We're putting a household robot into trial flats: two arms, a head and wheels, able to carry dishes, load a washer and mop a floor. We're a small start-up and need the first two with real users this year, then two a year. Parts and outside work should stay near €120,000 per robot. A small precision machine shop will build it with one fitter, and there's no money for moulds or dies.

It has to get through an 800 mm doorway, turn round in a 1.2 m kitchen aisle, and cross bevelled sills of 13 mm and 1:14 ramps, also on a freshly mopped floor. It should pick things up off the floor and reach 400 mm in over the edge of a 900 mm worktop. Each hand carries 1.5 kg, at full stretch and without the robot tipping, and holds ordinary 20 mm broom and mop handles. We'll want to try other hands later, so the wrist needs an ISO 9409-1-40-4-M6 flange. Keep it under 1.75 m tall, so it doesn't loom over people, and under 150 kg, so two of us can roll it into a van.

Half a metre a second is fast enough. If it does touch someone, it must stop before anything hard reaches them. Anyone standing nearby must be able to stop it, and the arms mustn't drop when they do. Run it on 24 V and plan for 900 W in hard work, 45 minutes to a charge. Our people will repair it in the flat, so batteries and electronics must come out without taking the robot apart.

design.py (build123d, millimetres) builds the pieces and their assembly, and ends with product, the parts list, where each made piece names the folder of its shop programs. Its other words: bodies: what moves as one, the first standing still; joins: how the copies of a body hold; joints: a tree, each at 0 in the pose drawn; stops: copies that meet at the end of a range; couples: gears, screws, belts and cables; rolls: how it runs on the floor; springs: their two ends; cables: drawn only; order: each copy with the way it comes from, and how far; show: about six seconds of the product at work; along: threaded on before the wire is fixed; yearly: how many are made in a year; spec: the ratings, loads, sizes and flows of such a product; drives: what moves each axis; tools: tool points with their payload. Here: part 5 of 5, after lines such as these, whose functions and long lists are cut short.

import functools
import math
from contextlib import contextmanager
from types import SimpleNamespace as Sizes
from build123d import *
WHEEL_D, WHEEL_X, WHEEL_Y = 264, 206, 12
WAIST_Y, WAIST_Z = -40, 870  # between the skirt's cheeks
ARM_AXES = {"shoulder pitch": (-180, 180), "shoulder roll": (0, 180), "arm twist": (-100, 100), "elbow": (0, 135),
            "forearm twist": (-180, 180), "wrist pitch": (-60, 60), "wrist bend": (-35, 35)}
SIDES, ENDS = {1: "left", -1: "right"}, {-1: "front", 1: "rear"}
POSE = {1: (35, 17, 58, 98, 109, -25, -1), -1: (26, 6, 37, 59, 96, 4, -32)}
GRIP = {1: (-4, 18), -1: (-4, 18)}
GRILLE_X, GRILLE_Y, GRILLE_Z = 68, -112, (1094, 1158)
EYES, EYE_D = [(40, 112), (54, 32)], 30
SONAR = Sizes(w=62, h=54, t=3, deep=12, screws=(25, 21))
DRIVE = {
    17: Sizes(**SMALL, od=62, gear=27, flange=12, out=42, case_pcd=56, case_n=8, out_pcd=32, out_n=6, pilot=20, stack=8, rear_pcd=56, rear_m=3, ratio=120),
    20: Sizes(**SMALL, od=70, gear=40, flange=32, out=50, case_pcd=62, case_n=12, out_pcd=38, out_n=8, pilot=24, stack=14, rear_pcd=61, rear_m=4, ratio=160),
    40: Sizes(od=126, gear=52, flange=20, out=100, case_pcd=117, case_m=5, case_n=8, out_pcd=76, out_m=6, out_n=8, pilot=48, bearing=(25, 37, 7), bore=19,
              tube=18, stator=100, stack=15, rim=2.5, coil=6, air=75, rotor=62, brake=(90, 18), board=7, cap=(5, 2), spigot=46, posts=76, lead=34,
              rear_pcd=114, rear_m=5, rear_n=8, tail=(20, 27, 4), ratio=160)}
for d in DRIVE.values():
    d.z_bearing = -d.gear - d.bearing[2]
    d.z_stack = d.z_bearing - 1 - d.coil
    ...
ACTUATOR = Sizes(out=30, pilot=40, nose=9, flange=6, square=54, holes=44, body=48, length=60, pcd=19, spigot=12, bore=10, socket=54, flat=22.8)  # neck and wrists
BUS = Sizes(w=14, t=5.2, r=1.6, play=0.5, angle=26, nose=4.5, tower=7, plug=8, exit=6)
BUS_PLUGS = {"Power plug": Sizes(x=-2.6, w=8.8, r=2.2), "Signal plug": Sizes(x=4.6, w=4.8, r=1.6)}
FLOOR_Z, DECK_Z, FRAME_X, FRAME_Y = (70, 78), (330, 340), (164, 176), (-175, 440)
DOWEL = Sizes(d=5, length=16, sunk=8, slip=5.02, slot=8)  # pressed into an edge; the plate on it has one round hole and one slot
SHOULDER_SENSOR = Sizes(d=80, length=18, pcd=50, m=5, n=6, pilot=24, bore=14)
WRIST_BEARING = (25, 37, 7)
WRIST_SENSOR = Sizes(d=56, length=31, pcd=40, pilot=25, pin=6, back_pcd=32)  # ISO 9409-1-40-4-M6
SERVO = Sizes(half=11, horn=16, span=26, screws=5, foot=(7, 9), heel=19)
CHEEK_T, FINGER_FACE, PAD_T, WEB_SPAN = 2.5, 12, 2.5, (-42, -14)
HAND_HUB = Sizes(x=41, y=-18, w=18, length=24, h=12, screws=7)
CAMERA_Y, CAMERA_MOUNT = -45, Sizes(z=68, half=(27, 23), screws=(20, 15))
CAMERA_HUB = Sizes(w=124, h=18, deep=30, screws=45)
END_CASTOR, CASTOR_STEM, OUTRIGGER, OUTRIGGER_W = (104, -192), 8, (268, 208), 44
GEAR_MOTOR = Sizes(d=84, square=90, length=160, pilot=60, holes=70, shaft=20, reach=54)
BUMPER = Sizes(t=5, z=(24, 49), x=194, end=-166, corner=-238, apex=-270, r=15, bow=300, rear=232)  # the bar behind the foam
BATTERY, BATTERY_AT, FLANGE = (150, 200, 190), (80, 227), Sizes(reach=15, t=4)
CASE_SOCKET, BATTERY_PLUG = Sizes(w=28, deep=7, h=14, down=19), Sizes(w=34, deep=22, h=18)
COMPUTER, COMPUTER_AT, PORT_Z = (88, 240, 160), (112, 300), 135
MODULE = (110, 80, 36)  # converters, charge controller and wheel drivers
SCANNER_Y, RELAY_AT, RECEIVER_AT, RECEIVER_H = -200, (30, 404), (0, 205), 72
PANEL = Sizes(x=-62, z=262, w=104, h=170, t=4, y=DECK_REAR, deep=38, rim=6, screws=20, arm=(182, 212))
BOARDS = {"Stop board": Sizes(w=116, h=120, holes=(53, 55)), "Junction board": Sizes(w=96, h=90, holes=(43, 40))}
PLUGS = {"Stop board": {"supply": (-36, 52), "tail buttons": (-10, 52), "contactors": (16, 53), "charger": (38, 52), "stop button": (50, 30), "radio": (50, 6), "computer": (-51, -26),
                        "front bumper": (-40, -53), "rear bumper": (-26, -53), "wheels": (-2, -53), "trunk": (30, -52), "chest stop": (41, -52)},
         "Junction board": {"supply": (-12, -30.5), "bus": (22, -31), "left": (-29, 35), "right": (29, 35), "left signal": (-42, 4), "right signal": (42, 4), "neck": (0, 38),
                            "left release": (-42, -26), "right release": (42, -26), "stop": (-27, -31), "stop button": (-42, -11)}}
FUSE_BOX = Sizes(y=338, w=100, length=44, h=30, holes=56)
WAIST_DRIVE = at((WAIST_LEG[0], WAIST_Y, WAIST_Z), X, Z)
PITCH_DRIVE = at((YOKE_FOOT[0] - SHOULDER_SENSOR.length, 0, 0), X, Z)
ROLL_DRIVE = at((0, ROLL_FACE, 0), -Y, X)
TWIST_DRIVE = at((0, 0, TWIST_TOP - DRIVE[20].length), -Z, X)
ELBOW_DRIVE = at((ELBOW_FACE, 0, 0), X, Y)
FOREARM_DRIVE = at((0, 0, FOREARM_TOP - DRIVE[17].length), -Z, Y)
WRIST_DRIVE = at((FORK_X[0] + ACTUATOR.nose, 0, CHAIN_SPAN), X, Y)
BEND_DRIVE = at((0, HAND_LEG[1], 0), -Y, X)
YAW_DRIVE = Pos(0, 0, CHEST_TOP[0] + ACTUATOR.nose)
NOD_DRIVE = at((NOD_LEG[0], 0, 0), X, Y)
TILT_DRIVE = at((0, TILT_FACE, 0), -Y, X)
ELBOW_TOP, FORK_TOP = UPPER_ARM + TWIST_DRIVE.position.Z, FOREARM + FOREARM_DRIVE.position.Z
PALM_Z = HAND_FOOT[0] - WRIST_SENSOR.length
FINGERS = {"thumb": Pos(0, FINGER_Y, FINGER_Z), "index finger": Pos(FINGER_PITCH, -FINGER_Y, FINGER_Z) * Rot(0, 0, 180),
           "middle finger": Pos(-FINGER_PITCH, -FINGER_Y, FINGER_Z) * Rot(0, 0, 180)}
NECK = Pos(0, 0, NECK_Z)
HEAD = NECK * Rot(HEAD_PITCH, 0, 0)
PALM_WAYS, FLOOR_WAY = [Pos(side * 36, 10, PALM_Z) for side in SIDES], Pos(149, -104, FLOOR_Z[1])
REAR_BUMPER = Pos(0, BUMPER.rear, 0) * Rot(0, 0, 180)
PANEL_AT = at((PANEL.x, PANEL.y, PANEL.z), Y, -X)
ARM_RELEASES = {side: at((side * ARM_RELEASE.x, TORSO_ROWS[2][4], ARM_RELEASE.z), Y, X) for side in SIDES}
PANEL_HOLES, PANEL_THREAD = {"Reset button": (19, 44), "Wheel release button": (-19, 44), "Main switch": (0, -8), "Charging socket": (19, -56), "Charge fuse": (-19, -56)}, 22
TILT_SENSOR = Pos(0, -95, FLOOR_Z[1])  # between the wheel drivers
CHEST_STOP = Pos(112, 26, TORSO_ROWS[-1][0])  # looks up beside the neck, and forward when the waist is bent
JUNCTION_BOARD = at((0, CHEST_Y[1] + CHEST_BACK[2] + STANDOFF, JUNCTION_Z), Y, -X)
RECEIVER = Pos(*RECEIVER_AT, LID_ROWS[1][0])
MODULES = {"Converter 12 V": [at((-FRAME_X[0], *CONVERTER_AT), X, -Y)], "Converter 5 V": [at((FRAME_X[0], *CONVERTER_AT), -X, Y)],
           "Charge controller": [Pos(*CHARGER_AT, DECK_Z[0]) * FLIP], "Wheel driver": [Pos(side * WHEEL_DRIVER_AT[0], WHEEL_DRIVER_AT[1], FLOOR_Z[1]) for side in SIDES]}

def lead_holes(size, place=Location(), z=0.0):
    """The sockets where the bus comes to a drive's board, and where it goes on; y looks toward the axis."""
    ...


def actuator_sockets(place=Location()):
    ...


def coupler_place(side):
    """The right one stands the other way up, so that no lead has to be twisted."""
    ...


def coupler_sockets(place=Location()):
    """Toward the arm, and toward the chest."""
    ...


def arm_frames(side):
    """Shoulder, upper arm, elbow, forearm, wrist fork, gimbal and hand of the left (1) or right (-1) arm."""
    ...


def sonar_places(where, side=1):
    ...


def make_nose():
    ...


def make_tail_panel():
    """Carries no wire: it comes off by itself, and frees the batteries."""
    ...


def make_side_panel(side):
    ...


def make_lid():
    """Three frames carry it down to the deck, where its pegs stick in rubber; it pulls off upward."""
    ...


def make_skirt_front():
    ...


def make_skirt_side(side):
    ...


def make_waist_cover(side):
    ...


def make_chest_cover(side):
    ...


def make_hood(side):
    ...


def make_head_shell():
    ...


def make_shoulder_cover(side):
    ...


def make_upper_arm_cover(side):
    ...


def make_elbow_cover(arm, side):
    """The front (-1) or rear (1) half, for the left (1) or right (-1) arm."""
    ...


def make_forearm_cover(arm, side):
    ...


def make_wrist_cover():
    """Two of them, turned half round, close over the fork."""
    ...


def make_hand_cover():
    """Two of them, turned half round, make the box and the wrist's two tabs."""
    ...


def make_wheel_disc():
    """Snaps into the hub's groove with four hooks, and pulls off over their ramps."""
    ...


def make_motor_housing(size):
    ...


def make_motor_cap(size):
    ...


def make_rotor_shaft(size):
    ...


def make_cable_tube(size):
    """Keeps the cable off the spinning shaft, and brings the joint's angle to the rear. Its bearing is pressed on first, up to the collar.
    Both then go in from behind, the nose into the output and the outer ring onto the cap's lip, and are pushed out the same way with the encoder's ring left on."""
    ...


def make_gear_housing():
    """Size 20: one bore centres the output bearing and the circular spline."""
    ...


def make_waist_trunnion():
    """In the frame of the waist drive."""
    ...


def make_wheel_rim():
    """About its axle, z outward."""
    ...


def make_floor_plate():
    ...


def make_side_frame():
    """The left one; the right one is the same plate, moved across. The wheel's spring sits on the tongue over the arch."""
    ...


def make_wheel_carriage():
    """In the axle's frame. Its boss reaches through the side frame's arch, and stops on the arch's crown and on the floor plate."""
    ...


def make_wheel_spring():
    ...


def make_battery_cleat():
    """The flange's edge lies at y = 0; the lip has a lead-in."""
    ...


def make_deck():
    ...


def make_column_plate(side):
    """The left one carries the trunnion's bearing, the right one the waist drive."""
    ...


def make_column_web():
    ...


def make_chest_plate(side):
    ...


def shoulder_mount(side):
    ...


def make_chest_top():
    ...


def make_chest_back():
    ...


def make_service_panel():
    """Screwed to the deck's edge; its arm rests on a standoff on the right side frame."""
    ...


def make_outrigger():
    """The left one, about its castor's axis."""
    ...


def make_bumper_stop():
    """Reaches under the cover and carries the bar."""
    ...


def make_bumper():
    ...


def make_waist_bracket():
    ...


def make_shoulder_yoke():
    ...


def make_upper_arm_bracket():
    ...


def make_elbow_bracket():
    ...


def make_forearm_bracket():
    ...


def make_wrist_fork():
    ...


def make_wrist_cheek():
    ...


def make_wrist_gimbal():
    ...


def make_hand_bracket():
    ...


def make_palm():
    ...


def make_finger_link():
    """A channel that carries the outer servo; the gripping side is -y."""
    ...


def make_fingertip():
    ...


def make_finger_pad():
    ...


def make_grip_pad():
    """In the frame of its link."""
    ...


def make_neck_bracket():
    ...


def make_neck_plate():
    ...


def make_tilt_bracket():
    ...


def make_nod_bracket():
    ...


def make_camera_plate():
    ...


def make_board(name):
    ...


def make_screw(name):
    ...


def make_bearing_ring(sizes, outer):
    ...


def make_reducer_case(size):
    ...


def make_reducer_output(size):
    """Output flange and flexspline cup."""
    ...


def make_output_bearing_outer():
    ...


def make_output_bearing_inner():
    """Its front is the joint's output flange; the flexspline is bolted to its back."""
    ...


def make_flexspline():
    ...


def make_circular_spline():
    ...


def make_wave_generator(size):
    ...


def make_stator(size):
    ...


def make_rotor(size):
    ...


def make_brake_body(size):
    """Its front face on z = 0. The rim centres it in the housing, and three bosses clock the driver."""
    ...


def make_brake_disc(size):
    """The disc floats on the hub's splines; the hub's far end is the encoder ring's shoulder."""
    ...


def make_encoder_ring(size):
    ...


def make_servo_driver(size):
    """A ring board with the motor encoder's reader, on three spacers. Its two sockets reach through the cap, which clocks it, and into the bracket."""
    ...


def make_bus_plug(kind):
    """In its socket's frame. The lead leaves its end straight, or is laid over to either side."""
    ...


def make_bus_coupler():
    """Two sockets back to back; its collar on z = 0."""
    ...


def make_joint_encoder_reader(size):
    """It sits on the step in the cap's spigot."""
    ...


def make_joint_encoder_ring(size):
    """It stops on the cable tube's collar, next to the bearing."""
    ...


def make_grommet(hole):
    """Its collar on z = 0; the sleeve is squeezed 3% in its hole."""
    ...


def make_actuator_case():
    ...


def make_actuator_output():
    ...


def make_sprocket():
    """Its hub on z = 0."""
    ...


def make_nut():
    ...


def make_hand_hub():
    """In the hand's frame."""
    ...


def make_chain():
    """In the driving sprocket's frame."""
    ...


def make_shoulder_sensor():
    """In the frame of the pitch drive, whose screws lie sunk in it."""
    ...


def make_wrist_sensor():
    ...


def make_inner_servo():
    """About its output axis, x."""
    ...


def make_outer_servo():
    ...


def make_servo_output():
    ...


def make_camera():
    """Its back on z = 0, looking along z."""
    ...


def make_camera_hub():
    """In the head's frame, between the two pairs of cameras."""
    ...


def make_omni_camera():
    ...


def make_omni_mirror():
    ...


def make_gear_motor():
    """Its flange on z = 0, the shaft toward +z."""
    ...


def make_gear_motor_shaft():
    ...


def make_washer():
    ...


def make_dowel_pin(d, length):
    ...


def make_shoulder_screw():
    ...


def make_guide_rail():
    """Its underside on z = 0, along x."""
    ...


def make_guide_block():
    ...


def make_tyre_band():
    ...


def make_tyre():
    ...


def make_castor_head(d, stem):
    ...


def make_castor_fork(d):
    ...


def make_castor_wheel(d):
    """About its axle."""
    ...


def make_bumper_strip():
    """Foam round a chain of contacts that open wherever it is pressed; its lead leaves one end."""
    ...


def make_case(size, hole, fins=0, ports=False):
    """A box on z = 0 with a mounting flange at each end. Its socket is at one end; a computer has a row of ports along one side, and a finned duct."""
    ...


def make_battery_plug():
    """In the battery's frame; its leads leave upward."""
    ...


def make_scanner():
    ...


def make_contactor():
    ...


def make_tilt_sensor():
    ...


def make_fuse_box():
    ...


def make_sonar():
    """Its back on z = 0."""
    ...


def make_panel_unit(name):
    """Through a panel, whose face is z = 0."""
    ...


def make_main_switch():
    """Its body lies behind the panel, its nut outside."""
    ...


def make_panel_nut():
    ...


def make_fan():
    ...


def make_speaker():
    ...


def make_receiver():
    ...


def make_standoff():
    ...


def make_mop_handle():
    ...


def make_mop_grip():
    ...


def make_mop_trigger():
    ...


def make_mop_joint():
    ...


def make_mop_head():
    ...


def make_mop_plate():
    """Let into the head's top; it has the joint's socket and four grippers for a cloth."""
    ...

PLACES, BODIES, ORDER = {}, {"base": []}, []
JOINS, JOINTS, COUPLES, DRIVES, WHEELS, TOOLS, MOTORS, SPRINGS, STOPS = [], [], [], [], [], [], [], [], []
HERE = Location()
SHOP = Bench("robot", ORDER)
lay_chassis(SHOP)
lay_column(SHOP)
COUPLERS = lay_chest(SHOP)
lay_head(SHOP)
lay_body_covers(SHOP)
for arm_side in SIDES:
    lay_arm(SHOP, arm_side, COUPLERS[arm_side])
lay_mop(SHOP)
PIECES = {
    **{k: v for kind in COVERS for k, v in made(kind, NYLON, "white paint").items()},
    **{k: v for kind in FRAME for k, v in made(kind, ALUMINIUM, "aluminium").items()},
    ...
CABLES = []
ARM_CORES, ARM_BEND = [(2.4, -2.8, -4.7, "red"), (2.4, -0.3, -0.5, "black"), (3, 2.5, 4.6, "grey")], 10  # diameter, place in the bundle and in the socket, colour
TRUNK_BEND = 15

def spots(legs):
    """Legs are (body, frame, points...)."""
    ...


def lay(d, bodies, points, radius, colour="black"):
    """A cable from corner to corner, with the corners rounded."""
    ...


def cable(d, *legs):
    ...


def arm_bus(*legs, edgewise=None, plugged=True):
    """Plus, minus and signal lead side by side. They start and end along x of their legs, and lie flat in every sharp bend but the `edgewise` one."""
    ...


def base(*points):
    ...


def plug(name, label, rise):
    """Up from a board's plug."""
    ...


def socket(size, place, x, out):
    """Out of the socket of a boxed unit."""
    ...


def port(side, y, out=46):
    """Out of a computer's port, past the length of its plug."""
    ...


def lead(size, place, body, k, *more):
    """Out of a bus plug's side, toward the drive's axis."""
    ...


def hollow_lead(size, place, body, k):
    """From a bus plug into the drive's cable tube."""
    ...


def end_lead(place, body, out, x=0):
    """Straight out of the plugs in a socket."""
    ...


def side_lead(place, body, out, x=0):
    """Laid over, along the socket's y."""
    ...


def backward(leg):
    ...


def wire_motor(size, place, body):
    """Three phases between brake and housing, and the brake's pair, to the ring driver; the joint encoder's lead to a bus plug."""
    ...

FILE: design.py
def wire_base():
    deck, low = DECK_Z[1], DECK_Z[0] - 20
    terminal = lambda name, x, z, out: ("base", PANEL_AT * Pos(*PANEL_HOLES[name], PANEL.t - PANEL.deep), (x, z, 0), (x, z, -out))
    module = lambda kind, x, out=20, k=0: socket(MODULE, MODULES[kind][k], x, out)
    plug_y, plug_z = BATTERY_AT[1] + BATTERY[1] / 2 + 14, FLOOR_Z[1] + BATTERY[2] - CASE_SOCKET.down + BATTERY_PLUG.h / 2
    battery = lambda side, x, top: base((side * (BATTERY_AT[0] + x), plug_y, plug_z), (side * (BATTERY_AT[0] + x), plug_y, top))
    stud = lambda side, y, rise: base((side * RELAY_AT[0], RELAY_AT[1] + y, deck + 66), (side * RELAY_AT[0], RELAY_AT[1] + y, deck + 66 + rise))
    fuse = lambda x, y, rise: base((x, FUSE_BOX.y + y, deck + FUSE_BOX.h), (x, FUSE_BOX.y + y, deck + FUSE_BOX.h + rise))
    down = lambda x, y, top, z=low: base((x, y, top), (x, y, z))  # through the deck's middle way
    stop = functools.partial(plug, "Stop board")

    cable(6.5, battery(1, -10, 283), backward(battery(-1, -10, 283)))
    cable(6.5, battery(1, 10, 292), base((10, 366, 292)), backward(terminal("Main switch", -12, 14, 40)))
    cable(6.5, battery(-1, 10, 292), base((-134, 350, 292), (-130, 388, 262)), backward(terminal("Main switch", 12, 14, 28)))
    for x, out, z in ((-6, 26, 292), (6, 42, 284)):
        y = PANEL.y + PANEL.t - PANEL.deep - out
        cable(6.5, terminal("Main switch", 2 * x, -14, out), base((-4, y, 240), (x, y, z), (x, 440, z), (x, 440, 476), (x, FUSE_BOX.y + 14, 476)), backward(fuse(x, 14, 40)))
    for side in SIDES:
        cable(6.5, fuse(38 * side, 14, 60), backward(stud(side, -12, 24)))
        cable(3, stop("contactors", 24 + 2 * side), base((18 * side, 326, 396), (18 * side, 368, 386), (18 * side, RELAY_AT[1] - 20.8, 386)))
        cable(2.5, battery(side, 0, 297), base((side * 50, 326, 300)), backward(module("Charge controller", 12 * side, 20)))
    cable(6.5, stud(1, 12, 26), backward(stud(-1, 12, 26)))
    cable(5, terminal("Charging socket", 0, 0, 50), base((-30, 366, 222), (-22, 362, 313)), backward(module("Charge controller", -6, 34)))
    cable(3, module("Charge controller", 0, 60), base((-12, 366, 206)), backward(terminal("Charge fuse", -5, 0, 24)))
    cable(6.5, terminal("Charge fuse", 4, 0, 32), backward(terminal("Main switch", -12, 7, 32)))
    cable(3, module("Charge controller", -3, 50), base((-74, 366, 313)), backward(terminal("Main switch", 12, 19, 34)))
    cable(3, module("Charge controller", 6, 32), base((66, 331, 313), (66, 220, 313)), down(56, 176, low, 400), base((46, 290, 400)), backward(stop("charger", 36)))
    for name, x in (("Reset button", -2), ("Wheel release button", 2)):
        cable(3, terminal(name, 0, 0, 20 + 2 * x), base((x, 396 - 2 * x, 308), (x, 432, 312), (x, 432, 384), (x, 376, 384), (x - 12, 350, 410)), backward(stop("tail buttons", 50)))
    cable(4, fuse(-46, -8, 24), backward(stop("supply", 44)))
    for label, x, top in (("stop button", 0, RECEIVER_H - PANEL.deep), ("radio", 4.5, 0)):  # with slack, to lift the lid off
        cable(3, stop(label, 60 - x), base((30 + x, 180, 400), (30 + x, 156, 470), (x, RECEIVER_AT[1], 510)), ("base", RECEIVER, (x, 0, top)))

    for kind, side, x in (("Converter 12 V", -1, -28), ("Converter 5 V", 1, 28)):
        cable(4, fuse(x, -14, 70), down(x, 156, 440), base((side * 120, 100, low), (side * 147, -40, 316)), backward(module(kind, -9 * side, 34)))
    for side, y in ((-1, 204), (1, 204)):
        cable(4, module("Converter 12 V", 3 + 3 * side, 26), base((-140, -30, 300 + 2 * side), (-100, 100, 300 + 2 * side), (side * 20, 166, 300 + 2 * side), (side * 20, 166, 440)), backward(port(side, y, 48)))
    cable(5, port(1, 300), backward(port(-1, 300)))
    cable(3, port(-1, 228), base((-50, 226, 420)), backward(stop("computer", 40)))
    for side, y in ((-1, 252), (1, 324)):
        cable(3, port(side, y, 30), base((side * 52, 200, 440)), down(side * 54, 160, 420, 318), base((side * 116, 210, 318), (side * 116, COMPUTER_AT[1] - 40, 318)))

    for k, side in enumerate(SIDES):
        cable(6, fuse(18 * side, -14, 88), down(side * 12, 160, 458, 290), base((side * 40, -60, 290), (side * 88, -166, 170)), backward(module("Wheel driver", 8 * side, 26, k)))
        cable(6, module("Wheel driver", 0, 22, k), base((side * 80, -162, 140), (side * 70, -60, 230)),
              (f"{SIDES[side]} carriage", HERE, (side * 70, WHEEL_Y, 230), (side * 70, WHEEL_Y, WHEEL_D / 2 + GEAR_MOTOR.d / 2)))
    cable(4, stop("wheels", 36), down(-2, 172, 386, 284), base((-52, -60, 284), (-72, -160, 160)), backward(module("Wheel driver", 8, 20, 1)))
    for k, side in enumerate(SIDES):  # from driver to driver, through the tilt sensor
        cable(4, module("Wheel driver", -12 * side, 14, k), base((side * 40, -154, 94)), backward(("base", TILT_SENSOR, (side * 13, -18, 12), (side * 13, -43, 12))))
    end = lambda frame: ("base", frame * Pos(BUMPER.x + 14, BUMPER.end, sum(BUMPER.z) / 2), (0, 30, 0), (0, 0, 0))
    x, y, _ = FLOOR_WAY.position
    cable(3, stop("front bumper", 30), down(-40, 166, 380, 278), base((120, -20, 278), (120, -60, 180), (x, y, 150), (x, y, 44), (190, -134, 38)), end(HERE))
    cable(3, stop("rear bumper", 34), down(-34, 172, 384, 282), base((-150, 282, 282), (-192, 290, 276), (-192, 300, 60), (-200, 350, 40)), end(REAR_BUMPER))

    cable(3, module("Converter 5 V", 9, 14), base((110, -109, 296), (60, -150, 200), (-8, -150, 90), (-8, SCANNER_Y + 28, 90)))
    cable(3, port(1, 228), down(36, 166, 440, 296), base((32, 70, 296), (24, -50, 200), (8, -130, 88), (8, SCANNER_Y + 28, 88)))
    sensor = lambda place, x, out: ("base", place, (x, 0, -SONAR.deep), (x, 0, -SONAR.deep - out))
    middle, *corner = sonar_places("nose")
    first = sonar_places("side")[1]
    cable(3, port(1, 252), down(44, 170, 440, 280), base((150, 226, 280), (184, 226, 280)), backward(sensor(first, 0, 11)))
    cable(3, module("Converter 5 V", 3, 22), base((150, 240, 300), (150, 240, 276), (184, 240, 276)), backward(sensor(first, 10, 11)))
    for k, side in enumerate(SIDES):  # on along the left side, round the nose, and back along the right side
        front, rear = sonar_places("side", side)
        cable(3, sensor(rear, -10 * side, 11), base((side * 186, 180, 290), (side * 186, 80, 290)), backward(sensor(front, 10 * side, 11)))
        cable(3, sensor(front, -10 * side, 11), base((side * 186, -100, 290), (side * 183, -150, 262), (side * 182, -176, 256)), backward(sensor(corner[k], 8 * side, 20)))
        cable(3, sensor(corner[k], -8 * side, 20), base((side * 80, -205, 255)), backward(sensor(middle, 8 * side, 24)))


def wire_trunk():
    """Up the column, out through its right plate, along the waist's axis, out of the trunnion and up into the chest."""
    fuse = lambda x, rise: base((x, FUSE_BOX.y - 14, DECK_Z[1] + FUSE_BOX.h), (x, FUSE_BOX.y - 14, DECK_Z[1] + FUSE_BOX.h + rise))
    waist_plug = lambda x, out: ("base", lead_holes(40, WAIST_DRIVE, BUS.tower + BUS.plug)[0], (x, 0, 0), (x, 0, out))
    edge = lambda label, x, way, out: ("chest", JUNCTION_BOARD * Pos(PLUGS["Junction board"][label][0] + x, way * BOARDS["Junction board"].h / 2, 5.6), (0, 0, 0), (0, way * out, 0))
    signal = BUS_PLUGS["Signal plug"].x

    def climb(x, y, top):
        return base((x, 154, top), (x, 154, 316), (x, y, 316), (x, y, 660), (-116, y, 690), (-116, y / 2 - 16, 750), (-116, y / 2 - 16, 800))

    def over(u, v, x):
        """u and v are the place in the bundle."""
        y, z = WAIST_Y + u, WAIST_Z + v
        return [base((-120, y + 46, z - 10), (-120, y, z), (-90, y, z)), ("chest", HERE, (74 - v, y, z), (74 - v, y, 922 - v), (48 - v / 2, y, 922 - v), (x, y, 980), (x, y, 1030))]

    for u, x in ((-4, -5), (4, 5)):
        lay(4.2, *spots([fuse(x, 104), climb(x, 56 + u, 474), *over(u, 3, 2 * x / 5), ("chest", HERE, (12 + x, 61.6, 1030)), backward(edge("supply", -x * 0.7, -1, 30))]), TRUNK_BEND, "red" if u > 0 else "black")
    for x, colour in ((-2, "red"), (2, "black")):
        lay(3.2, *spots([fuse(12 + x, 118), climb(16 + x, 20 + x, 488), base((-114, -60 + x, 832)), backward(waist_plug(x + BUS_PLUGS["Power plug"].x, 12))]), ARM_BEND, colour)
    cable(3, plug("Stop board", "trunk", 42), climb(26, 28, 392), base((-119, -30, 846)), backward(waist_plug(signal, 16)))
    cable(4, plug("Stop board", "trunk", 50), climb(32, 34, 400), *over(-3.6, -2.2, -7), ("chest", HERE, (-22, 61.6, 1034)), backward(edge("bus", 0, -1, 26)))
    cable(2.5, port(-1, 276), climb(-16, 44, 440), *over(0, 0.5, 7), ("chest", HERE, (0, -50, 1090), (0, -62, 1126), (0, GRILLE_Y + 33, 1126)))
    cable(3, port(1, 276), climb(50, 66, 440), *over(3.6, -2.2, -6), *up_the_neck(-2.5),
          ("head", HEAD, (-44, 0, 0), (-42, -26, 26), (-12, -34, 32), (-12, -64, 32), (-12, -64, CAMERA_MOUNT.z - CAMERA_HUB.h / 2)))
    for side, name in SIDES.items():
        socket_at = lead_holes(20, shoulder_mount(side) * PITCH_DRIVE, BUS.tower + BUS.plug)[0]
        for (d, _, pin, colour), shift in zip(ARM_CORES, (2.7, -2.7, 0)):
            start = [edge(name, shift, 1, 18)] if shift else [plug("Junction board", f"{name} signal", 15), ("chest", HERE, (side * 31, 71, 1198))]
            legs = *start, ("chest", HERE, (side * 30 - shift, 30, 1198)), ("chest", socket_at, (pin, 0, 11), (pin, 0, 0))
            lay(d, *spots(legs), ARM_BEND, colour)
        loop = [(side * 84, 28, 1090), (side * 84, 50, 1066), (side * 66, 72, 1086)]  # with slack, to lift the cover off
        cable(2.5, ("chest", ARM_RELEASES[side], (0, 0, -PANEL.deep), (0, 0, -56)), ("chest", HERE, *loop), backward(plug("Junction board", f"{name} release", 17)))
    cable(3, plug("Stop board", "chest stop", 46), climb(40, 39, 396), *over(0, -5, 11), ("chest", HERE, (27, 61.6, 1034)), backward(edge("stop", 0, -1, 28)))
    cable(3, ("chest", CHEST_STOP, (0, 0, -PANEL.deep), (0, 0, -52)), ("chest", HERE, (110, 32, 1120), (106, 56, 1092), (66, 70, 1100)), backward(plug("Junction board", "stop button", 17)))


def up_the_neck(x):
    """Through the hollow yaw actuator."""
    return [("chest", HERE, (x, 0, 1110), (x, 0, 1190)), ("neck", HERE, (x, 0, 1258), (-16, 0, 1294)), ("neck", NECK, (-24, 0, -68), (-42, 4, -48))]


def wire_head():
    (yaw, roll, nod), hub = map(actuator_sockets, (YAW_DRIVE, NECK * TILT_DRIVE, NECK * NOD_DRIVE)), CAMERA_MOUNT.z
    cable(4, plug("Junction board", "neck", 17), ("chest", HERE, (0, 73, 1200)), backward(side_lead(yaw[1], "chest", -21, 1)))
    cable(4, side_lead(yaw[-1], "chest", -31, 1), ("chest", HERE, (2, 0, 1146), (2, 0, 1190)), ("neck", HERE, (2, 0, 1258), (-4, 8, 1300)),
          ("neck", NECK, (-14, 14, -58), (-38, 28, -50), (-34, 62, -36)), backward(side_lead(roll[-1], "neck", 20, 1)))
    cable(4, side_lead(roll[1], "neck", -18, 1), ("neck", NECK, (-4, 50, 36), (10, 26, 44)), ("head cradle", NECK, (-4, 4, 44)), backward(end_lead(nod[1], "head cradle", 21, 1)))
    for x, z in EYES:
        way = math.copysign(1, z - hub)
        for side in SIDES:
            cable(2.5, ("head", HEAD, (side * x, -66, hub + way * CAMERA_HUB.h / 2), (side * x, -66, z - way * 15)))
    cable(2.5, ("head", HEAD, (0, -56, hub + CAMERA_HUB.h / 2), (0, -56, 90), (0, -54.5, 100), (0, -54.5, 114)))


def wire_arm(side):
    name, turn = SIDES[side], Rot(0, 0, 90 - 90 * side)
    shoulder, upper, lower, fore, fork, gimbal, hand = arm_frames(side)
    mount, lower, fore = shoulder_mount(side), lower * turn, fore * turn
    on_shoulder, on_upper, on_elbow, on_fore, on_fork, on_gimbal, on_hand = (f"{name} {link}" for link in ("shoulder", "upper arm", "elbow", "forearm", "wrist fork", "gimbal", "hand"))
    pitch, roll, twist, elbow, spin = mount * PITCH_DRIVE, upper * ROLL_DRIVE, upper * TWIST_DRIVE, fore * ELBOW_DRIVE, fore * FOREARM_DRIVE
    nod, bend, hub, wall = actuator_sockets(fork * WRIST_DRIVE), actuator_sockets(gimbal * BEND_DRIVE), HAND_HUB, -ACTUATOR.body / 2 - 2
    past = lambda size, place, body, k: lead(size, place, body, k, (0, 12, 0))  # veers off before the axis
    to_arm, to_chest = coupler_sockets(coupler_place(side))
    arm_bus(hollow_lead(20, pitch, "chest", 1), (on_shoulder, shoulder, (-46, 0, 0)), backward(end_lead(to_chest, on_shoulder, 18)))
    arm_bus(side_lead(to_arm, on_shoulder, -14 * side), (on_shoulder, shoulder, (0, -62, 0)), backward(hollow_lead(20, roll, on_upper, 0)))
    beside, top, pin = 3.2, BUS.tower + BUS.plug, BUS_PLUGS["Signal plug"].x  # the force sensor's lead runs beside the bus, back to its plug
    cable(2, (on_shoulder, shoulder * PITCH_DRIVE, (0, -side * SHOULDER_SENSOR.bore / 2, 14), (0, -side * beside, 6)),
          ("chest", lead_holes(20, pitch)[1], (0, DRIVE[20].lead + beside, top + 9), (pin, 0, top + 9), (pin, 0, top)))
    arm_bus(past(20, roll, on_upper, 1), (on_upper, upper, (0, 62, -8), (0, 62, -42), (0, 30, -42), (2, 8, -46)), backward(past(20, twist, on_upper, 0)))
    arm_bus(hollow_lead(20, twist, on_upper, 1), (on_elbow, lower, (0, 0, 94), (30, 0, 88), (49.5, 0, 70), (49.5, 0, 56), (52.8, 0, 34), (52.8, 0, 0)), backward(hollow_lead(17, elbow, on_fore, 0)))
    arm_bus(past(17, elbow, on_fore, 1), (on_fore, fore, (-50, 0, -8), (-49, 0, -37), (-20, 0, -37), (-6, 0, -39)), backward(past(17, spin, on_fore, 0)))
    arm_bus(hollow_lead(17, spin, on_fore, 1), (on_fork, fork, (0, 0, FORK_TOP - 7)), backward(side_lead(nod[1], on_fork, -13)))
    arm_bus(side_lead(nod[-1], on_fork, -34), (on_fork, fork, (-47, 0, 0)), (on_gimbal, gimbal, (wall, 0, 0), (wall, 26, 0), (wall, 26, 41)),
            backward(end_lead(bend[1], on_gimbal, 18.2)), edgewise=3)
    arm_bus(end_lead(bend[-1], on_gimbal, 15), (on_hand, hand, (-12, 31, -50), (-8, 33, -80), (24, 33, -76), (48, 18, -76)),
            (on_hand, hand * Pos(hub.x, hub.y + hub.length / 2, PALM_Z + hub.h - 3), (4, 8, 0), (4, 0, 0)), plugged=False)
    cable(2, (on_hand, hand, (hub.x - hub.w / 2, -9, PALM_Z + 6), (26.6, -9, PALM_Z + 6)))
    for k, (digit, place) in enumerate(FINGERS.items()):
        x, y = (36, 14) if k == 0 else (math.copysign(36, place.position.X), 7)
        near = (place.position.X + math.copysign(SERVO.half, x), place.position.Y, -122)
        start = [(hub.x - 5, hub.y + hub.length / 2, PALM_Z + 10 - 3 * k), (x, y, PALM_Z + 10 - 3 * k)] if x > 0 else [(hub.x - hub.w / 2, hub.y - 9, -84), (20, -33, -84), (-24, -33, -84), (x, -12, -84), (x, y, -84)]
        cable(2, (on_hand, hand, *start, (x, y, -108), (math.copysign(38, x), near[1], -122), near))
        link = hand * place * Rot(-GRIP[side][0], 0, 0)
        bow = (0, 10, 37), (0, 17, 37), (16, 17, 37), (16, 17, 24), (0, 17, 15)  # slack for the closing finger, under the hand's cover
        cable(2, (on_hand, hand * place, *bow), (f"{name} {digit} link", link, (0, 17, -16), (0, FINGER_FACE - CHEEK_T, -16)))  # ends short of the cover's lip when the finger is wide open


wire_base()
wire_trunk()
wire_head()
for arm_side in SIDES:
    wire_arm(arm_side)
for motor in MOTORS:
    wire_motor(*motor)

if __name__ == "__main__":
    assembly = Compound(children=[
        *[place * piece for piece in [make_floor_plate()] for place in PLACES["Floor plate"]],  # Floor plate
        *[place * piece for piece in [make_grommet(14)] for place in PLACES["Grommet 14"]],  # Grommet 14
        *[place * piece for piece in [make_scanner()] for place in PLACES["Laser scanner"]],  # Laser scanner
        *[place * piece for piece in [make_screw("ISO4762 M4x16")] for place in PLACES["Screw M4x16"]],  # Screw M4x16
        *[place * piece for piece in [make_case(MODULE, 4, 5)] for place in PLACES["Wheel driver"]],  # Wheel driver
        *[place * piece for piece in [make_tilt_sensor()] for place in PLACES["Tilt sensor"]],  # Tilt sensor
        *[place * piece for piece in [make_screw("ISO4762 M4x12")] for place in PLACES["Screw M4x12"]],  # Screw M4x12
        *[place * piece for piece in [make_battery_cleat()] for place in PLACES["Battery cleat"]],  # Battery cleat
        *[place * piece for piece in [make_screw("ISO4762 M6x20")] for place in PLACES["Screw M6x20"]],  # Screw M6x20
        *[place * piece for piece in [make_side_frame()] for place in PLACES["Side frame"]],  # Side frame
        *[place * piece for piece in [make_dowel_pin(DOWEL.d, DOWEL.length)] for place in PLACES["Dowel 5x16"]],  # Dowel 5x16
        *[place * piece for piece in [make_guide_rail()] for place in PLACES["Guide rail"]],  # Guide rail
        *[place * piece for piece in [make_guide_block()] for place in PLACES["Guide block"]],  # Guide block
        *[place * piece for piece in [make_screw("ISO4762 M4x20")] for place in PLACES["Screw M4x20"]],  # Screw M4x20
        *[place * piece for piece in [make_case(MODULE, 4, 7)] for place in PLACES["Converter 5 V"]],  # Converter 5 V
        *[place * piece for piece in [make_wheel_spring()] for place in PLACES["Wheel spring"]],  # Wheel spring
        *[place * piece for piece in [make_wheel_carriage()] for place in PLACES["Wheel carriage"]],  # Wheel carriage
        *[place * piece for piece in [make_gear_motor()] for place in PLACES["Wheel gear motor"]],  # Wheel gear motor
        *[place * piece for piece in [make_gear_motor_shaft()] for place in PLACES["Wheel motor shaft"]],  # Wheel motor shaft
        *[place * piece for piece in [make_screw("ISO4762 M6x25")] for place in PLACES["Screw M6x25"]],  # Screw M6x25
        *[place * piece for piece in [make_screw("ISO10642 M3x10")] for place in PLACES["Countersunk screw M3x10"]],  # Countersunk screw M3x10
        *[place * piece for piece in [make_outrigger()] for place in PLACES["Outrigger"]],  # Outrigger
        *[place * piece for piece in [make_castor_head(75, 14)] for place in PLACES["Castor head 75"]],  # Castor head 75
        *[place * piece for piece in [make_castor_fork(75)] for place in PLACES["Castor fork 75"]],  # Castor fork 75
        *[place * piece for piece in [make_castor_wheel(75)] for place in PLACES["Castor wheel 75"]],  # Castor wheel 75
        *[place * piece for piece in [make_case(MODULE, 4, 9)] for place in PLACES["Converter 12 V"]],  # Converter 12 V
        *[place * piece for piece in [make_bumper()] for place in PLACES["Bumper"]],  # Bumper
        *[place * piece for piece in [make_bumper_stop()] for place in PLACES["Bumper stop"]],  # Bumper stop
        *[place * piece for piece in [make_screw("ISO10642 M5x16")] for place in PLACES["Countersunk screw M5x16"]],  # Countersunk screw M5x16
        *[place * piece for piece in [make_bumper_strip()] for place in PLACES["Bumper strip"]],  # Bumper strip
        *[place * piece for piece in [make_castor_head(50, CASTOR_STEM)] for place in PLACES["Castor head 50"]],  # Castor head 50
        *[place * piece for piece in [make_castor_fork(50)] for place in PLACES["Castor fork 50"]],  # Castor fork 50
        *[place * piece for piece in [make_castor_wheel(50)] for place in PLACES["Castor wheel 50"]],  # Castor wheel 50
        *[place * piece for piece in [make_wheel_rim()] for place in PLACES["Wheel rim"]],  # Wheel rim
        *[place * piece for piece in [make_tyre_band()] for place in PLACES["Tyre band"]],  # Tyre band
        *[place * piece for piece in [make_tyre()] for place in PLACES["Tyre"]],  # Tyre
        *[place * piece for piece in [make_washer()] for place in PLACES["Hub washer"]],  # Hub washer
        *[place * piece for piece in [make_screw("ISO4762 M8x20")] for place in PLACES["Screw M8x20"]],  # Screw M8x20
        *[place * piece for piece in [make_wheel_disc()] for place in PLACES["Wheel disc"]],  # Wheel disc
        *[place * piece for piece in [make_column_plate(-1)] for place in PLACES["Column plate, right"]],  # Column plate, right
        *[place * piece for piece in [make_motor_housing(40)] for place in PLACES["Motor housing 40"]],  # Motor housing 40
        *[place * piece for piece in [make_bearing_ring(WRIST_BEARING, True)] for place in PLACES["Bearing 6805 outer ring"]],  # Bearing 6805 outer ring
        *[place * piece for piece in [make_bearing_ring(WRIST_BEARING, False)] for place in PLACES["Bearing 6805 inner ring"]],  # Bearing 6805 inner ring
        *[place * piece for piece in [make_stator(40)] for place in PLACES["Stator 40"]],  # Stator 40
        *[place * piece for piece in [make_rotor_shaft(40)] for place in PLACES["Rotor shaft 40"]],  # Rotor shaft 40
        *[place * piece for piece in [make_rotor(40)] for place in PLACES["Rotor 40"]],  # Rotor 40
        *[place * piece for piece in [make_brake_body(40)] for place in PLACES["Brake, waist"]],  # Brake, waist
        *[place * piece for piece in [make_brake_disc(40)] for place in PLACES["Brake disc, waist"]],  # Brake disc, waist
        *[place * piece for piece in [make_encoder_ring(40)] for place in PLACES["Encoder ring, waist"]],  # Encoder ring, waist
        *[place * piece for piece in [make_servo_driver(40)] for place in PLACES["Servo driver, waist"]],  # Servo driver, waist
        *[place * piece for piece in [make_motor_cap(40)] for place in PLACES["Motor cap 40"]],  # Motor cap 40
        *[place * piece for piece in [make_screw("ISO10642 M3x20")] for place in PLACES["Countersunk screw M3x20"]],  # Countersunk screw M3x20
        *[place * piece for piece in [make_reducer_case(40)] for place in PLACES["Reducer case 40"]],  # Reducer case 40
        *[place * piece for piece in [make_reducer_output(40)] for place in PLACES["Reducer output 40"]],  # Reducer output 40
        *[place * piece for piece in [make_wave_generator(40)] for place in PLACES["Wave generator 40"]],  # Wave generator 40
        *[place * piece for piece in [make_screw("ISO4762 M5x30")] for place in PLACES["Screw M5x30"]],  # Screw M5x30
        *[place * piece for piece in [make_cable_tube(40)] for place in PLACES["Cable tube 40"]],  # Cable tube 40
        *[place * piece for piece in [make_joint_encoder_reader(40)] for place in PLACES["Joint encoder reader, waist"]],  # Joint encoder reader, waist
        *[place * piece for piece in [make_joint_encoder_ring(40)] for place in PLACES["Joint encoder ring, waist"]],  # Joint encoder ring, waist
        *[place * piece for piece in [make_screw("ISO4762 M5x25")] for place in PLACES["Screw M5x25"]],  # Screw M5x25
        *[place * piece for piece in [make_bus_plug("Power plug")] for place in PLACES["Power plug"]],  # Power plug
        *[place * piece for piece in [make_bus_plug("Signal plug")] for place in PLACES["Signal plug"]],  # Signal plug
        *[place * piece for piece in [make_bearing_ring(DRIVE[40].tail, True)] for place in PLACES["Bearing 6704 outer ring"]],  # Bearing 6704 outer ring
        *[place * piece for piece in [make_bearing_ring(DRIVE[40].tail, False)] for place in PLACES["Bearing 6704 inner ring"]],  # Bearing 6704 inner ring
        *[place * piece for piece in [make_battery_plug()] for place in PLACES["Battery plug"]],  # Battery plug
        *[place * piece for piece in [make_shoulder_screw()] for place in PLACES["Carriage keeper"]],  # Carriage keeper
        *[place * piece for piece in [make_column_web()] for place in PLACES["Column web"]],  # Column web
        *[place * piece for piece in [make_waist_bracket()] for place in PLACES["Waist bracket"]],  # Waist bracket
        *[place * piece for piece in [make_waist_trunnion()] for place in PLACES["Waist trunnion"]],  # Waist trunnion
        *[place * piece for piece in [make_screw("ISO4762 M6x30")] for place in PLACES["Screw M6x30"]],  # Screw M6x30
        *[place * piece for piece in [make_column_plate(1)] for place in PLACES["Column plate, left"]],  # Column plate, left
        *[place * piece for piece in [make_screw("ISO4762 M5x20")] for place in PLACES["Screw M5x20"]],  # Screw M5x20
        *[place * piece for piece in [make_deck()] for place in PLACES["Deck"]],  # Deck
        *[place * piece for piece in [make_fan()] for place in PLACES["Fan"]],  # Fan
        *[place * piece for piece in [make_screw("ISO4762 M3x12")] for place in PLACES["Screw M3x12"]],  # Screw M3x12
        *[place * piece for piece in [make_case(MODULE, 4, 3)] for place in PLACES["Charge controller"]],  # Charge controller
        *[place * piece for piece in [make_grommet(10)] for place in PLACES["Grommet 10"]],  # Grommet 10
        *[place * piece for piece in [make_standoff()] for place in PLACES["Standoff"]],  # Standoff
        *[place * piece for piece in [make_board("Stop board")] for place in PLACES["Stop board"]],  # Stop board
        *[place * piece for piece in [make_screw("ISO4762 M3x6")] for place in PLACES["Screw M3x6"]],  # Screw M3x6
        *[place * piece for piece in [make_fuse_box()] for place in PLACES["Fuse box"]],  # Fuse box
        *[place * piece for piece in [make_contactor()] for place in PLACES["Contactor"]],  # Contactor
        *[place * piece for piece in [make_case(COMPUTER, 4, ports=True)] for place in PLACES["Computer"]],  # Computer
        *[place * piece for piece in [make_case(BATTERY, 6)] for place in PLACES["Battery"]],  # Battery
        *[place * piece for piece in [make_screw("ISO4762 M6x12")] for place in PLACES["Screw M6x12"]],  # Screw M6x12
        *[place * piece for piece in [make_waist_cover(-1)] for place in PLACES["Waist cover, front"]],  # Waist cover, front
        *[place * piece for piece in [make_screw("ISO4762 M3x8")] for place in PLACES["Screw M3x8"]],  # Screw M3x8
        *[place * piece for piece in [make_waist_cover(1)] for place in PLACES["Waist cover, rear"]],  # Waist cover, rear
        *[place * piece for piece in [make_chest_plate(1)] for place in PLACES["Chest plate, left"]],  # Chest plate, left
        *[place * piece for piece in [make_motor_housing(20)] for place in PLACES["Motor housing 20"]],  # Motor housing 20
        *[place * piece for piece in [make_bearing_ring(DRIVE[20].bearing, True)] for place in PLACES["Bearing 6803 outer ring"]],  # Bearing 6803 outer ring
        *[place * piece for piece in [make_bearing_ring(DRIVE[20].bearing, False)] for place in PLACES["Bearing 6803 inner ring"]],  # Bearing 6803 inner ring
        *[place * piece for piece in [make_stator(20)] for place in PLACES["Stator 20"]],  # Stator 20
        *[place * piece for piece in [make_rotor_shaft(20)] for place in PLACES["Rotor shaft 20"]],  # Rotor shaft 20
        *[place * piece for piece in [make_rotor(20)] for place in PLACES["Rotor 20"]],  # Rotor 20
        *[place * piece for piece in [make_brake_body(20)] for place in PLACES["Brake, arm"]],  # Brake, arm
        *[place * piece for piece in [make_brake_disc(20)] for place in PLACES["Brake disc, arm"]],  # Brake disc, arm
        *[place * piece for piece in [make_encoder_ring(20)] for place in PLACES["Encoder ring, arm"]],  # Encoder ring, arm
        *[place * piece for piece in [make_servo_driver(20)] for place in PLACES["Servo driver, arm"]],  # Servo driver, arm
        *[place * piece for piece in [make_motor_cap(20)] for place in PLACES["Motor cap 20"]],  # Motor cap 20
        *[place * piece for piece in [make_screw("ISO10642 M3x16")] for place in PLACES["Countersunk screw M3x16"]],  # Countersunk screw M3x16
        *[place * piece for piece in [make_output_bearing_outer()] for place in PLACES["Output bearing outer ring"]],  # Output bearing outer ring
        *[place * piece for piece in [make_output_bearing_inner()] for place in PLACES["Output bearing inner ring"]],  # Output bearing inner ring
        *[place * piece for piece in [make_flexspline()] for place in PLACES["Flexspline 20"]],  # Flexspline 20
        *[place * piece for piece in [make_screw("ISO4762 M5x12")] for place in PLACES["Screw M5x12"]],  # Screw M5x12
        *[place * piece for piece in [make_gear_housing()] for place in PLACES["Gear housing 20"]],  # Gear housing 20
        *[place * piece for piece in [make_circular_spline()] for place in PLACES["Circular spline 20"]],  # Circular spline 20
        *[place * piece for piece in [make_screw("ISO4762 M3x40")] for place in PLACES["Screw M3x40"]],  # Screw M3x40
        *[place * piece for piece in [make_bearing_ring(DRIVE[20].tail, True)] for place in PLACES["Bearing 6702 outer ring"]],  # Bearing 6702 outer ring
        *[place * piece for piece in [make_bearing_ring(DRIVE[20].tail, False)] for place in PLACES["Bearing 6702 inner ring"]],  # Bearing 6702 inner ring
        *[place * piece for piece in [make_bus_coupler()] for place in PLACES["Shoulder coupler"]],  # Shoulder coupler
        *[place * piece for piece in [make_grommet(12)] for place in PLACES["Grommet 12"]],  # Grommet 12
        *[place * piece for piece in [make_wave_generator(20)] for place in PLACES["Wave generator 20"]],  # Wave generator 20
        *[place * piece for piece in [make_screw("ISO4762 M3x20")] for place in PLACES["Screw M3x20"]],  # Screw M3x20
        *[place * piece for piece in [make_cable_tube(20)] for place in PLACES["Cable tube 20"]],  # Cable tube 20
        *[place * piece for piece in [make_joint_encoder_reader(20)] for place in PLACES["Joint encoder reader, arm"]],  # Joint encoder reader, arm
        *[place * piece for piece in [make_joint_encoder_ring(20)] for place in PLACES["Joint encoder ring, arm"]],  # Joint encoder ring, arm
        *[place * piece for piece in [make_shoulder_sensor()] for place in PLACES["Shoulder force sensor"]],  # Shoulder force sensor
        *[place * piece for piece in [make_shoulder_yoke()] for place in PLACES["Shoulder yoke"]],  # Shoulder yoke
        *[place * piece for piece in [make_grommet(16)] for place in PLACES["Grommet 16"]],  # Grommet 16
        *[place * piece for piece in [make_chest_plate(-1)] for place in PLACES["Chest plate, right"]],  # Chest plate, right
        *[place * piece for piece in [make_chest_back()] for place in PLACES["Chest back"]],  # Chest back
        *[place * piece for piece in [make_board("Junction board")] for place in PLACES["Junction board"]],  # Junction board
        *[place * piece for piece in [make_chest_top()] for place in PLACES["Chest top"]],  # Chest top
        *[place * piece for piece in [make_actuator_case()] for place in PLACES["Actuator case"]],  # Actuator case
        *[place * piece for piece in [make_actuator_output()] for place in PLACES["Actuator output"]],  # Actuator output
        *[place * piece for piece in [make_screw("ISO4762 M5x16")] for place in PLACES["Screw M5x16"]],  # Screw M5x16
        *[place * piece for piece in [make_neck_bracket()] for place in PLACES["Neck bracket"]],  # Neck bracket
        *[place * piece for piece in [make_screw("ISO4762 M3x16")] for place in PLACES["Screw M3x16"]],  # Screw M3x16
        *[place * piece for piece in [make_neck_plate()] for place in PLACES["Neck plate"]],  # Neck plate
        *[place * piece for piece in [make_tilt_bracket()] for place in PLACES["Tilt bracket"]],  # Tilt bracket
        *[place * piece for piece in [make_hood(-1)] for place in PLACES["Neck hood, front"]],  # Neck hood, front
        *[place * piece for piece in [make_nod_bracket()] for place in PLACES["Nod bracket"]],  # Nod bracket
        *[place * piece for piece in [make_camera_plate()] for place in PLACES["Camera plate"]],  # Camera plate
        *[place * piece for piece in [make_camera()] for place in PLACES["Camera"]],  # Camera
        *[place * piece for piece in [make_camera_hub()] for place in PLACES["Camera hub"]],  # Camera hub
        *[place * piece for piece in [make_omni_camera()] for place in PLACES["All-round camera"]],  # All-round camera
        *[place * piece for piece in [make_omni_mirror()] for place in PLACES["All-round mirror"]],  # All-round mirror
        *[place * piece for piece in [make_hood(1)] for place in PLACES["Neck hood, rear"]],  # Neck hood, rear
        *[place * piece for piece in [make_head_shell()] for place in PLACES["Head shell"]],  # Head shell

        *[place * piece for piece in [make_chest_cover(-1)] for place in PLACES["Chest cover, front"]],  # Chest cover, front
        *[place * piece for piece in [make_speaker()] for place in PLACES["Loudspeaker"]],  # Loudspeaker
        *[place * piece for piece in [make_screw("TAPPING 2.9x9.5")] for place in PLACES["Tapping screw 2.9x9.5"]],  # Tapping screw 2.9x9.5
        *[place * piece for piece in [make_chest_cover(1)] for place in PLACES["Chest cover, rear"]],  # Chest cover, rear
        *[place * piece for piece in [make_nose()] for place in PLACES["Nose"]],  # Nose
        *[place * piece for piece in [make_sonar()] for place in PLACES["Ultrasonic sensor"]],  # Ultrasonic sensor
        *[place * piece for piece in [make_tail_panel()] for place in PLACES["Tail panel"]],  # Tail panel
        *[place * piece for piece in [make_service_panel()] for place in PLACES["Service panel"]],  # Service panel
        *[place * piece for piece in [make_panel_unit("Push button")] for place in PLACES["Reset button"]],  # Reset button
        *[place * piece for piece in [make_panel_nut()] for place in PLACES["Panel nut"]],  # Panel nut
        *[place * piece for piece in [make_panel_unit("Push button")] for place in PLACES["Wheel release button"]],  # Wheel release button
        *[place * piece for piece in [make_panel_unit("Push button")] for place in PLACES["Arm release button"]],  # Arm release button
        *[place * piece for piece in [make_panel_unit("Fuse holder")] for place in PLACES["Charge fuse"]],  # Charge fuse
        *[place * piece for piece in [make_main_switch()] for place in PLACES["Main switch"]],  # Main switch
        *[place * piece for piece in [make_panel_unit("Charging socket")] for place in PLACES["Charging socket"]],  # Charging socket
        *[place * piece for piece in [make_skirt_front()] for place in PLACES["Skirt front"]],  # Skirt front
        *[place * piece for piece in [make_skirt_side(1)] for place in PLACES["Skirt side, left"]],  # Skirt side, left
        *[place * piece for piece in [make_side_panel(1)] for place in PLACES["Side panel, left"]],  # Side panel, left
        *[place * piece for piece in [make_skirt_side(-1)] for place in PLACES["Skirt side, right"]],  # Skirt side, right
        *[place * piece for piece in [make_side_panel(-1)] for place in PLACES["Side panel, right"]],  # Side panel, right
        *[place * piece for piece in [make_lid()] for place in PLACES["Lid"]],  # Lid
        *[place * piece for piece in [make_receiver()] for place in PLACES["Radio stop receiver"]],  # Radio stop receiver
        *[place * piece for piece in [make_panel_unit("Stop button")] for place in PLACES["Stop button"]],  # Stop button
        *[place * piece for piece in [make_upper_arm_bracket()] for place in PLACES["Upper arm bracket"]],  # Upper arm bracket
        *[place * piece for piece in [make_elbow_bracket()] for place in PLACES["Elbow bracket"]],  # Elbow bracket
        *[place * piece for piece in [make_forearm_bracket()] for place in PLACES["Forearm bracket"]],  # Forearm bracket
        *[place * piece for piece in [make_motor_housing(17)] for place in PLACES["Motor housing 17"]],  # Motor housing 17
        *[place * piece for piece in [make_stator(17)] for place in PLACES["Stator 17"]],  # Stator 17
        *[place * piece for piece in [make_rotor_shaft(17)] for place in PLACES["Rotor shaft 17"]],  # Rotor shaft 17
        *[place * piece for piece in [make_rotor(17)] for place in PLACES["Rotor 17"]],  # Rotor 17
        *[place * piece for piece in [make_motor_cap(17)] for place in PLACES["Motor cap 17"]],  # Motor cap 17
        *[place * piece for piece in [make_reducer_case(17)] for place in PLACES["Reducer case 17"]],  # Reducer case 17
        *[place * piece for piece in [make_reducer_output(17)] for place in PLACES["Reducer output 17"]],  # Reducer output 17
        *[place * piece for piece in [make_wave_generator(17)] for place in PLACES["Wave generator 17"]],  # Wave generator 17
        *[place * piece for piece in [make_cable_tube(17)] for place in PLACES["Cable tube 17"]],  # Cable tube 17
        *[place * piece for piece in [make_wrist_fork()] for place in PLACES["Wrist fork"]],  # Wrist fork
        *[place * piece for piece in [make_wrist_cheek()] for place in PLACES["Wrist cheek"]],  # Wrist cheek
        *[place * piece for piece in [make_nut()] for place in PLACES["Nut M3"]],  # Nut M3
        *[place * piece for piece in [make_wrist_gimbal()] for place in PLACES["Wrist gimbal"]],  # Wrist gimbal
        *[place * piece for piece in [make_sprocket()] for place in PLACES["Sprocket"]],  # Sprocket
        *[place * piece for piece in [make_chain()] for place in PLACES["Roller chain"]],  # Roller chain
        *[place * piece for piece in [make_wrist_cover()] for place in PLACES["Wrist cover"]],  # Wrist cover
        *[place * piece for piece in [make_palm()] for place in PLACES["Palm"]],  # Palm
        *[place * piece for piece in [make_dowel_pin(WRIST_SENSOR.pin, 12)] for place in PLACES["Dowel pin"]],  # Dowel pin
        *[place * piece for piece in [make_hand_hub()] for place in PLACES["Hand hub"]],  # Hand hub
        *[place * piece for piece in [make_wrist_sensor()] for place in PLACES["Wrist force sensor"]],  # Wrist force sensor
        *[place * piece for piece in [make_screw("ISO10642 M6x16")] for place in PLACES["Countersunk screw M6x16"]],  # Countersunk screw M6x16
        *[place * piece for piece in [make_finger_link()] for place in PLACES["Finger link"]],  # Finger link
        *[place * piece for piece in [make_outer_servo()] for place in PLACES["Outer finger servo"]],  # Outer finger servo
        *[place * piece for piece in [make_servo_output()] for place in PLACES["Outer servo output"]],  # Outer servo output
        *[place * piece for piece in [make_screw("ISO10642 M2.5x6")] for place in PLACES["Countersunk screw M2.5x6"]],  # Countersunk screw M2.5x6
        *[place * piece for piece in [make_fingertip()] for place in PLACES["Fingertip, left"]],  # Fingertip, left
        *[place * piece for piece in [make_inner_servo()] for place in PLACES["Inner finger servo"]],  # Inner finger servo
        *[place * piece for piece in [make_servo_output()] for place in PLACES["Inner servo output"]],  # Inner servo output
        *[place * piece for piece in [make_grip_pad()] for place in PLACES["Grip pad"]],  # Grip pad
        *[place * piece for piece in [make_finger_pad()] for place in PLACES["Finger pad"]],  # Finger pad
        *[place * piece for piece in [make_hand_bracket()] for place in PLACES["Hand bracket"]],  # Hand bracket
        *[place * piece for piece in [make_forearm_cover(1, -1)] for place in PLACES["Forearm cover, left front"]],  # Forearm cover, left front
        *[place * piece for piece in [make_forearm_cover(1, 1)] for place in PLACES["Forearm cover, left rear"]],  # Forearm cover, left rear
        *[place * piece for piece in [make_hand_cover()] for place in PLACES["Hand cover"]],  # Hand cover
        *[place * piece for piece in [make_elbow_cover(1, -1)] for place in PLACES["Elbow cover, left front"]],  # Elbow cover, left front
        *[place * piece for piece in [make_elbow_cover(1, 1)] for place in PLACES["Elbow cover, left rear"]],  # Elbow cover, left rear
        *[place * piece for piece in [make_upper_arm_cover(1)] for place in PLACES["Upper arm cover, left half"]],  # Upper arm cover, left half
        *[place * piece for piece in [make_upper_arm_cover(-1)] for place in PLACES["Upper arm cover, right half"]],  # Upper arm cover, right half
        *[place * piece for piece in [make_shoulder_cover(-1)] for place in PLACES["Shoulder cover, front"]],  # Shoulder cover, front
        *[place * piece for piece in [make_shoulder_cover(1)] for place in PLACES["Shoulder cover, rear"]],  # Shoulder cover, rear
        *[place * piece for piece in [make_fingertip()] for place in PLACES["Fingertip, right"]],  # Fingertip, right
        *[place * piece for piece in [make_forearm_cover(-1, -1)] for place in PLACES["Forearm cover, right front"]],  # Forearm cover, right front
        *[place * piece for piece in [make_forearm_cover(-1, 1)] for place in PLACES["Forearm cover, right rear"]],  # Forearm cover, right rear
        *[place * piece for piece in [make_elbow_cover(-1, -1)] for place in PLACES["Elbow cover, right front"]],  # Elbow cover, right front
        *[place * piece for piece in [make_elbow_cover(-1, 1)] for place in PLACES["Elbow cover, right rear"]],  # Elbow cover, right rear
        *[place * piece for piece in [make_mop_handle()] for place in PLACES["Mop handle"]],  # Mop handle
        *[place * piece for piece in [make_mop_grip()] for place in PLACES["Mop grip"]],  # Mop grip
        *[place * piece for piece in [make_mop_trigger()] for place in PLACES["Mop trigger"]],  # Mop trigger
        *[place * piece for piece in [make_mop_joint()] for place in PLACES["Mop joint"]],  # Mop joint
        *[place * piece for piece in [make_mop_head()] for place in PLACES["Mop head"]],  # Mop head
        *[place * piece for piece in [make_mop_plate()] for place in PLACES["Mop plate"]],  # Mop plate
    ])


def arms(left, right):
    return {f"{SIDES[side]} {axis}": to - drawn for side, angles in ((1, left), (-1, right)) for axis, to, drawn in zip(ARM_AXES, angles, POSE[side])}


def left_fingers(inner, outer=0):
    return {f"left {digit} {joint}": angle for digit in FINGERS for joint, angle in (("inner", inner), ("outer", outer))}


SHOW = [
    {"move": {"roll": 260, "waist": 13, "neck yaw": 25, **arms((48, 20, 52, 104, 106, -27, -9), (54, 8, 60, 54, 116, 0, -33)), **left_fingers(-20)}, "seconds": 1.2},
    {"move": {"roll": 340, "neck yaw": 0, **arms((54, 13, 53, 90, 113, -18, 1), (45, 3, 33, 55, 95, 2, -28))}, "seconds": 0.9},
    {"move": {"roll": 380, "neck yaw": -32, **arms((55, 9, 54, 88, 116, -12, 3), (35, 6, 29, 69, 93, -10, -21))}, "seconds": 0.7},
    {"move": {"roll": 100, "waist": 0, "neck yaw": 0, **arms(POSE[1], POSE[-1]), **left_fingers(-45, -15)}, "seconds": 1.2},
    {"move": {"roll": 0, "neck pitch": -25, **arms((25, 31, 61, 117, 106, -31, -1), POSE[-1])}, "seconds": 0.8},
    {"move": {"neck pitch": -50, "neck yaw": 50, "neck roll": 8, **arms((30, 50, 20, 120, 75, -10, 10), POSE[-1])}, "seconds": 1.4}]

product = {
    "name": "With two arms on a wheeled base",
    "yearly": 2,
    "pieces": PIECES, "bodies": BODIES, "joins": JOINS, "joints": JOINTS, "couples": COUPLES, "drives": DRIVES, "tools": TOOLS, "cables": CABLES, "order": ORDER,
    "springs": SPRINGS, "stops": STOPS,
    "rolls": {"along": [0, -1, 0], "wheels": WHEELS},
    "show": SHOW,
    "spec": {"grams": 130000, "size": [None, None, 1550], "volts": 24, "watts": 900, "run_hours": 0.75},  # the watts are an estimate for hard work
}
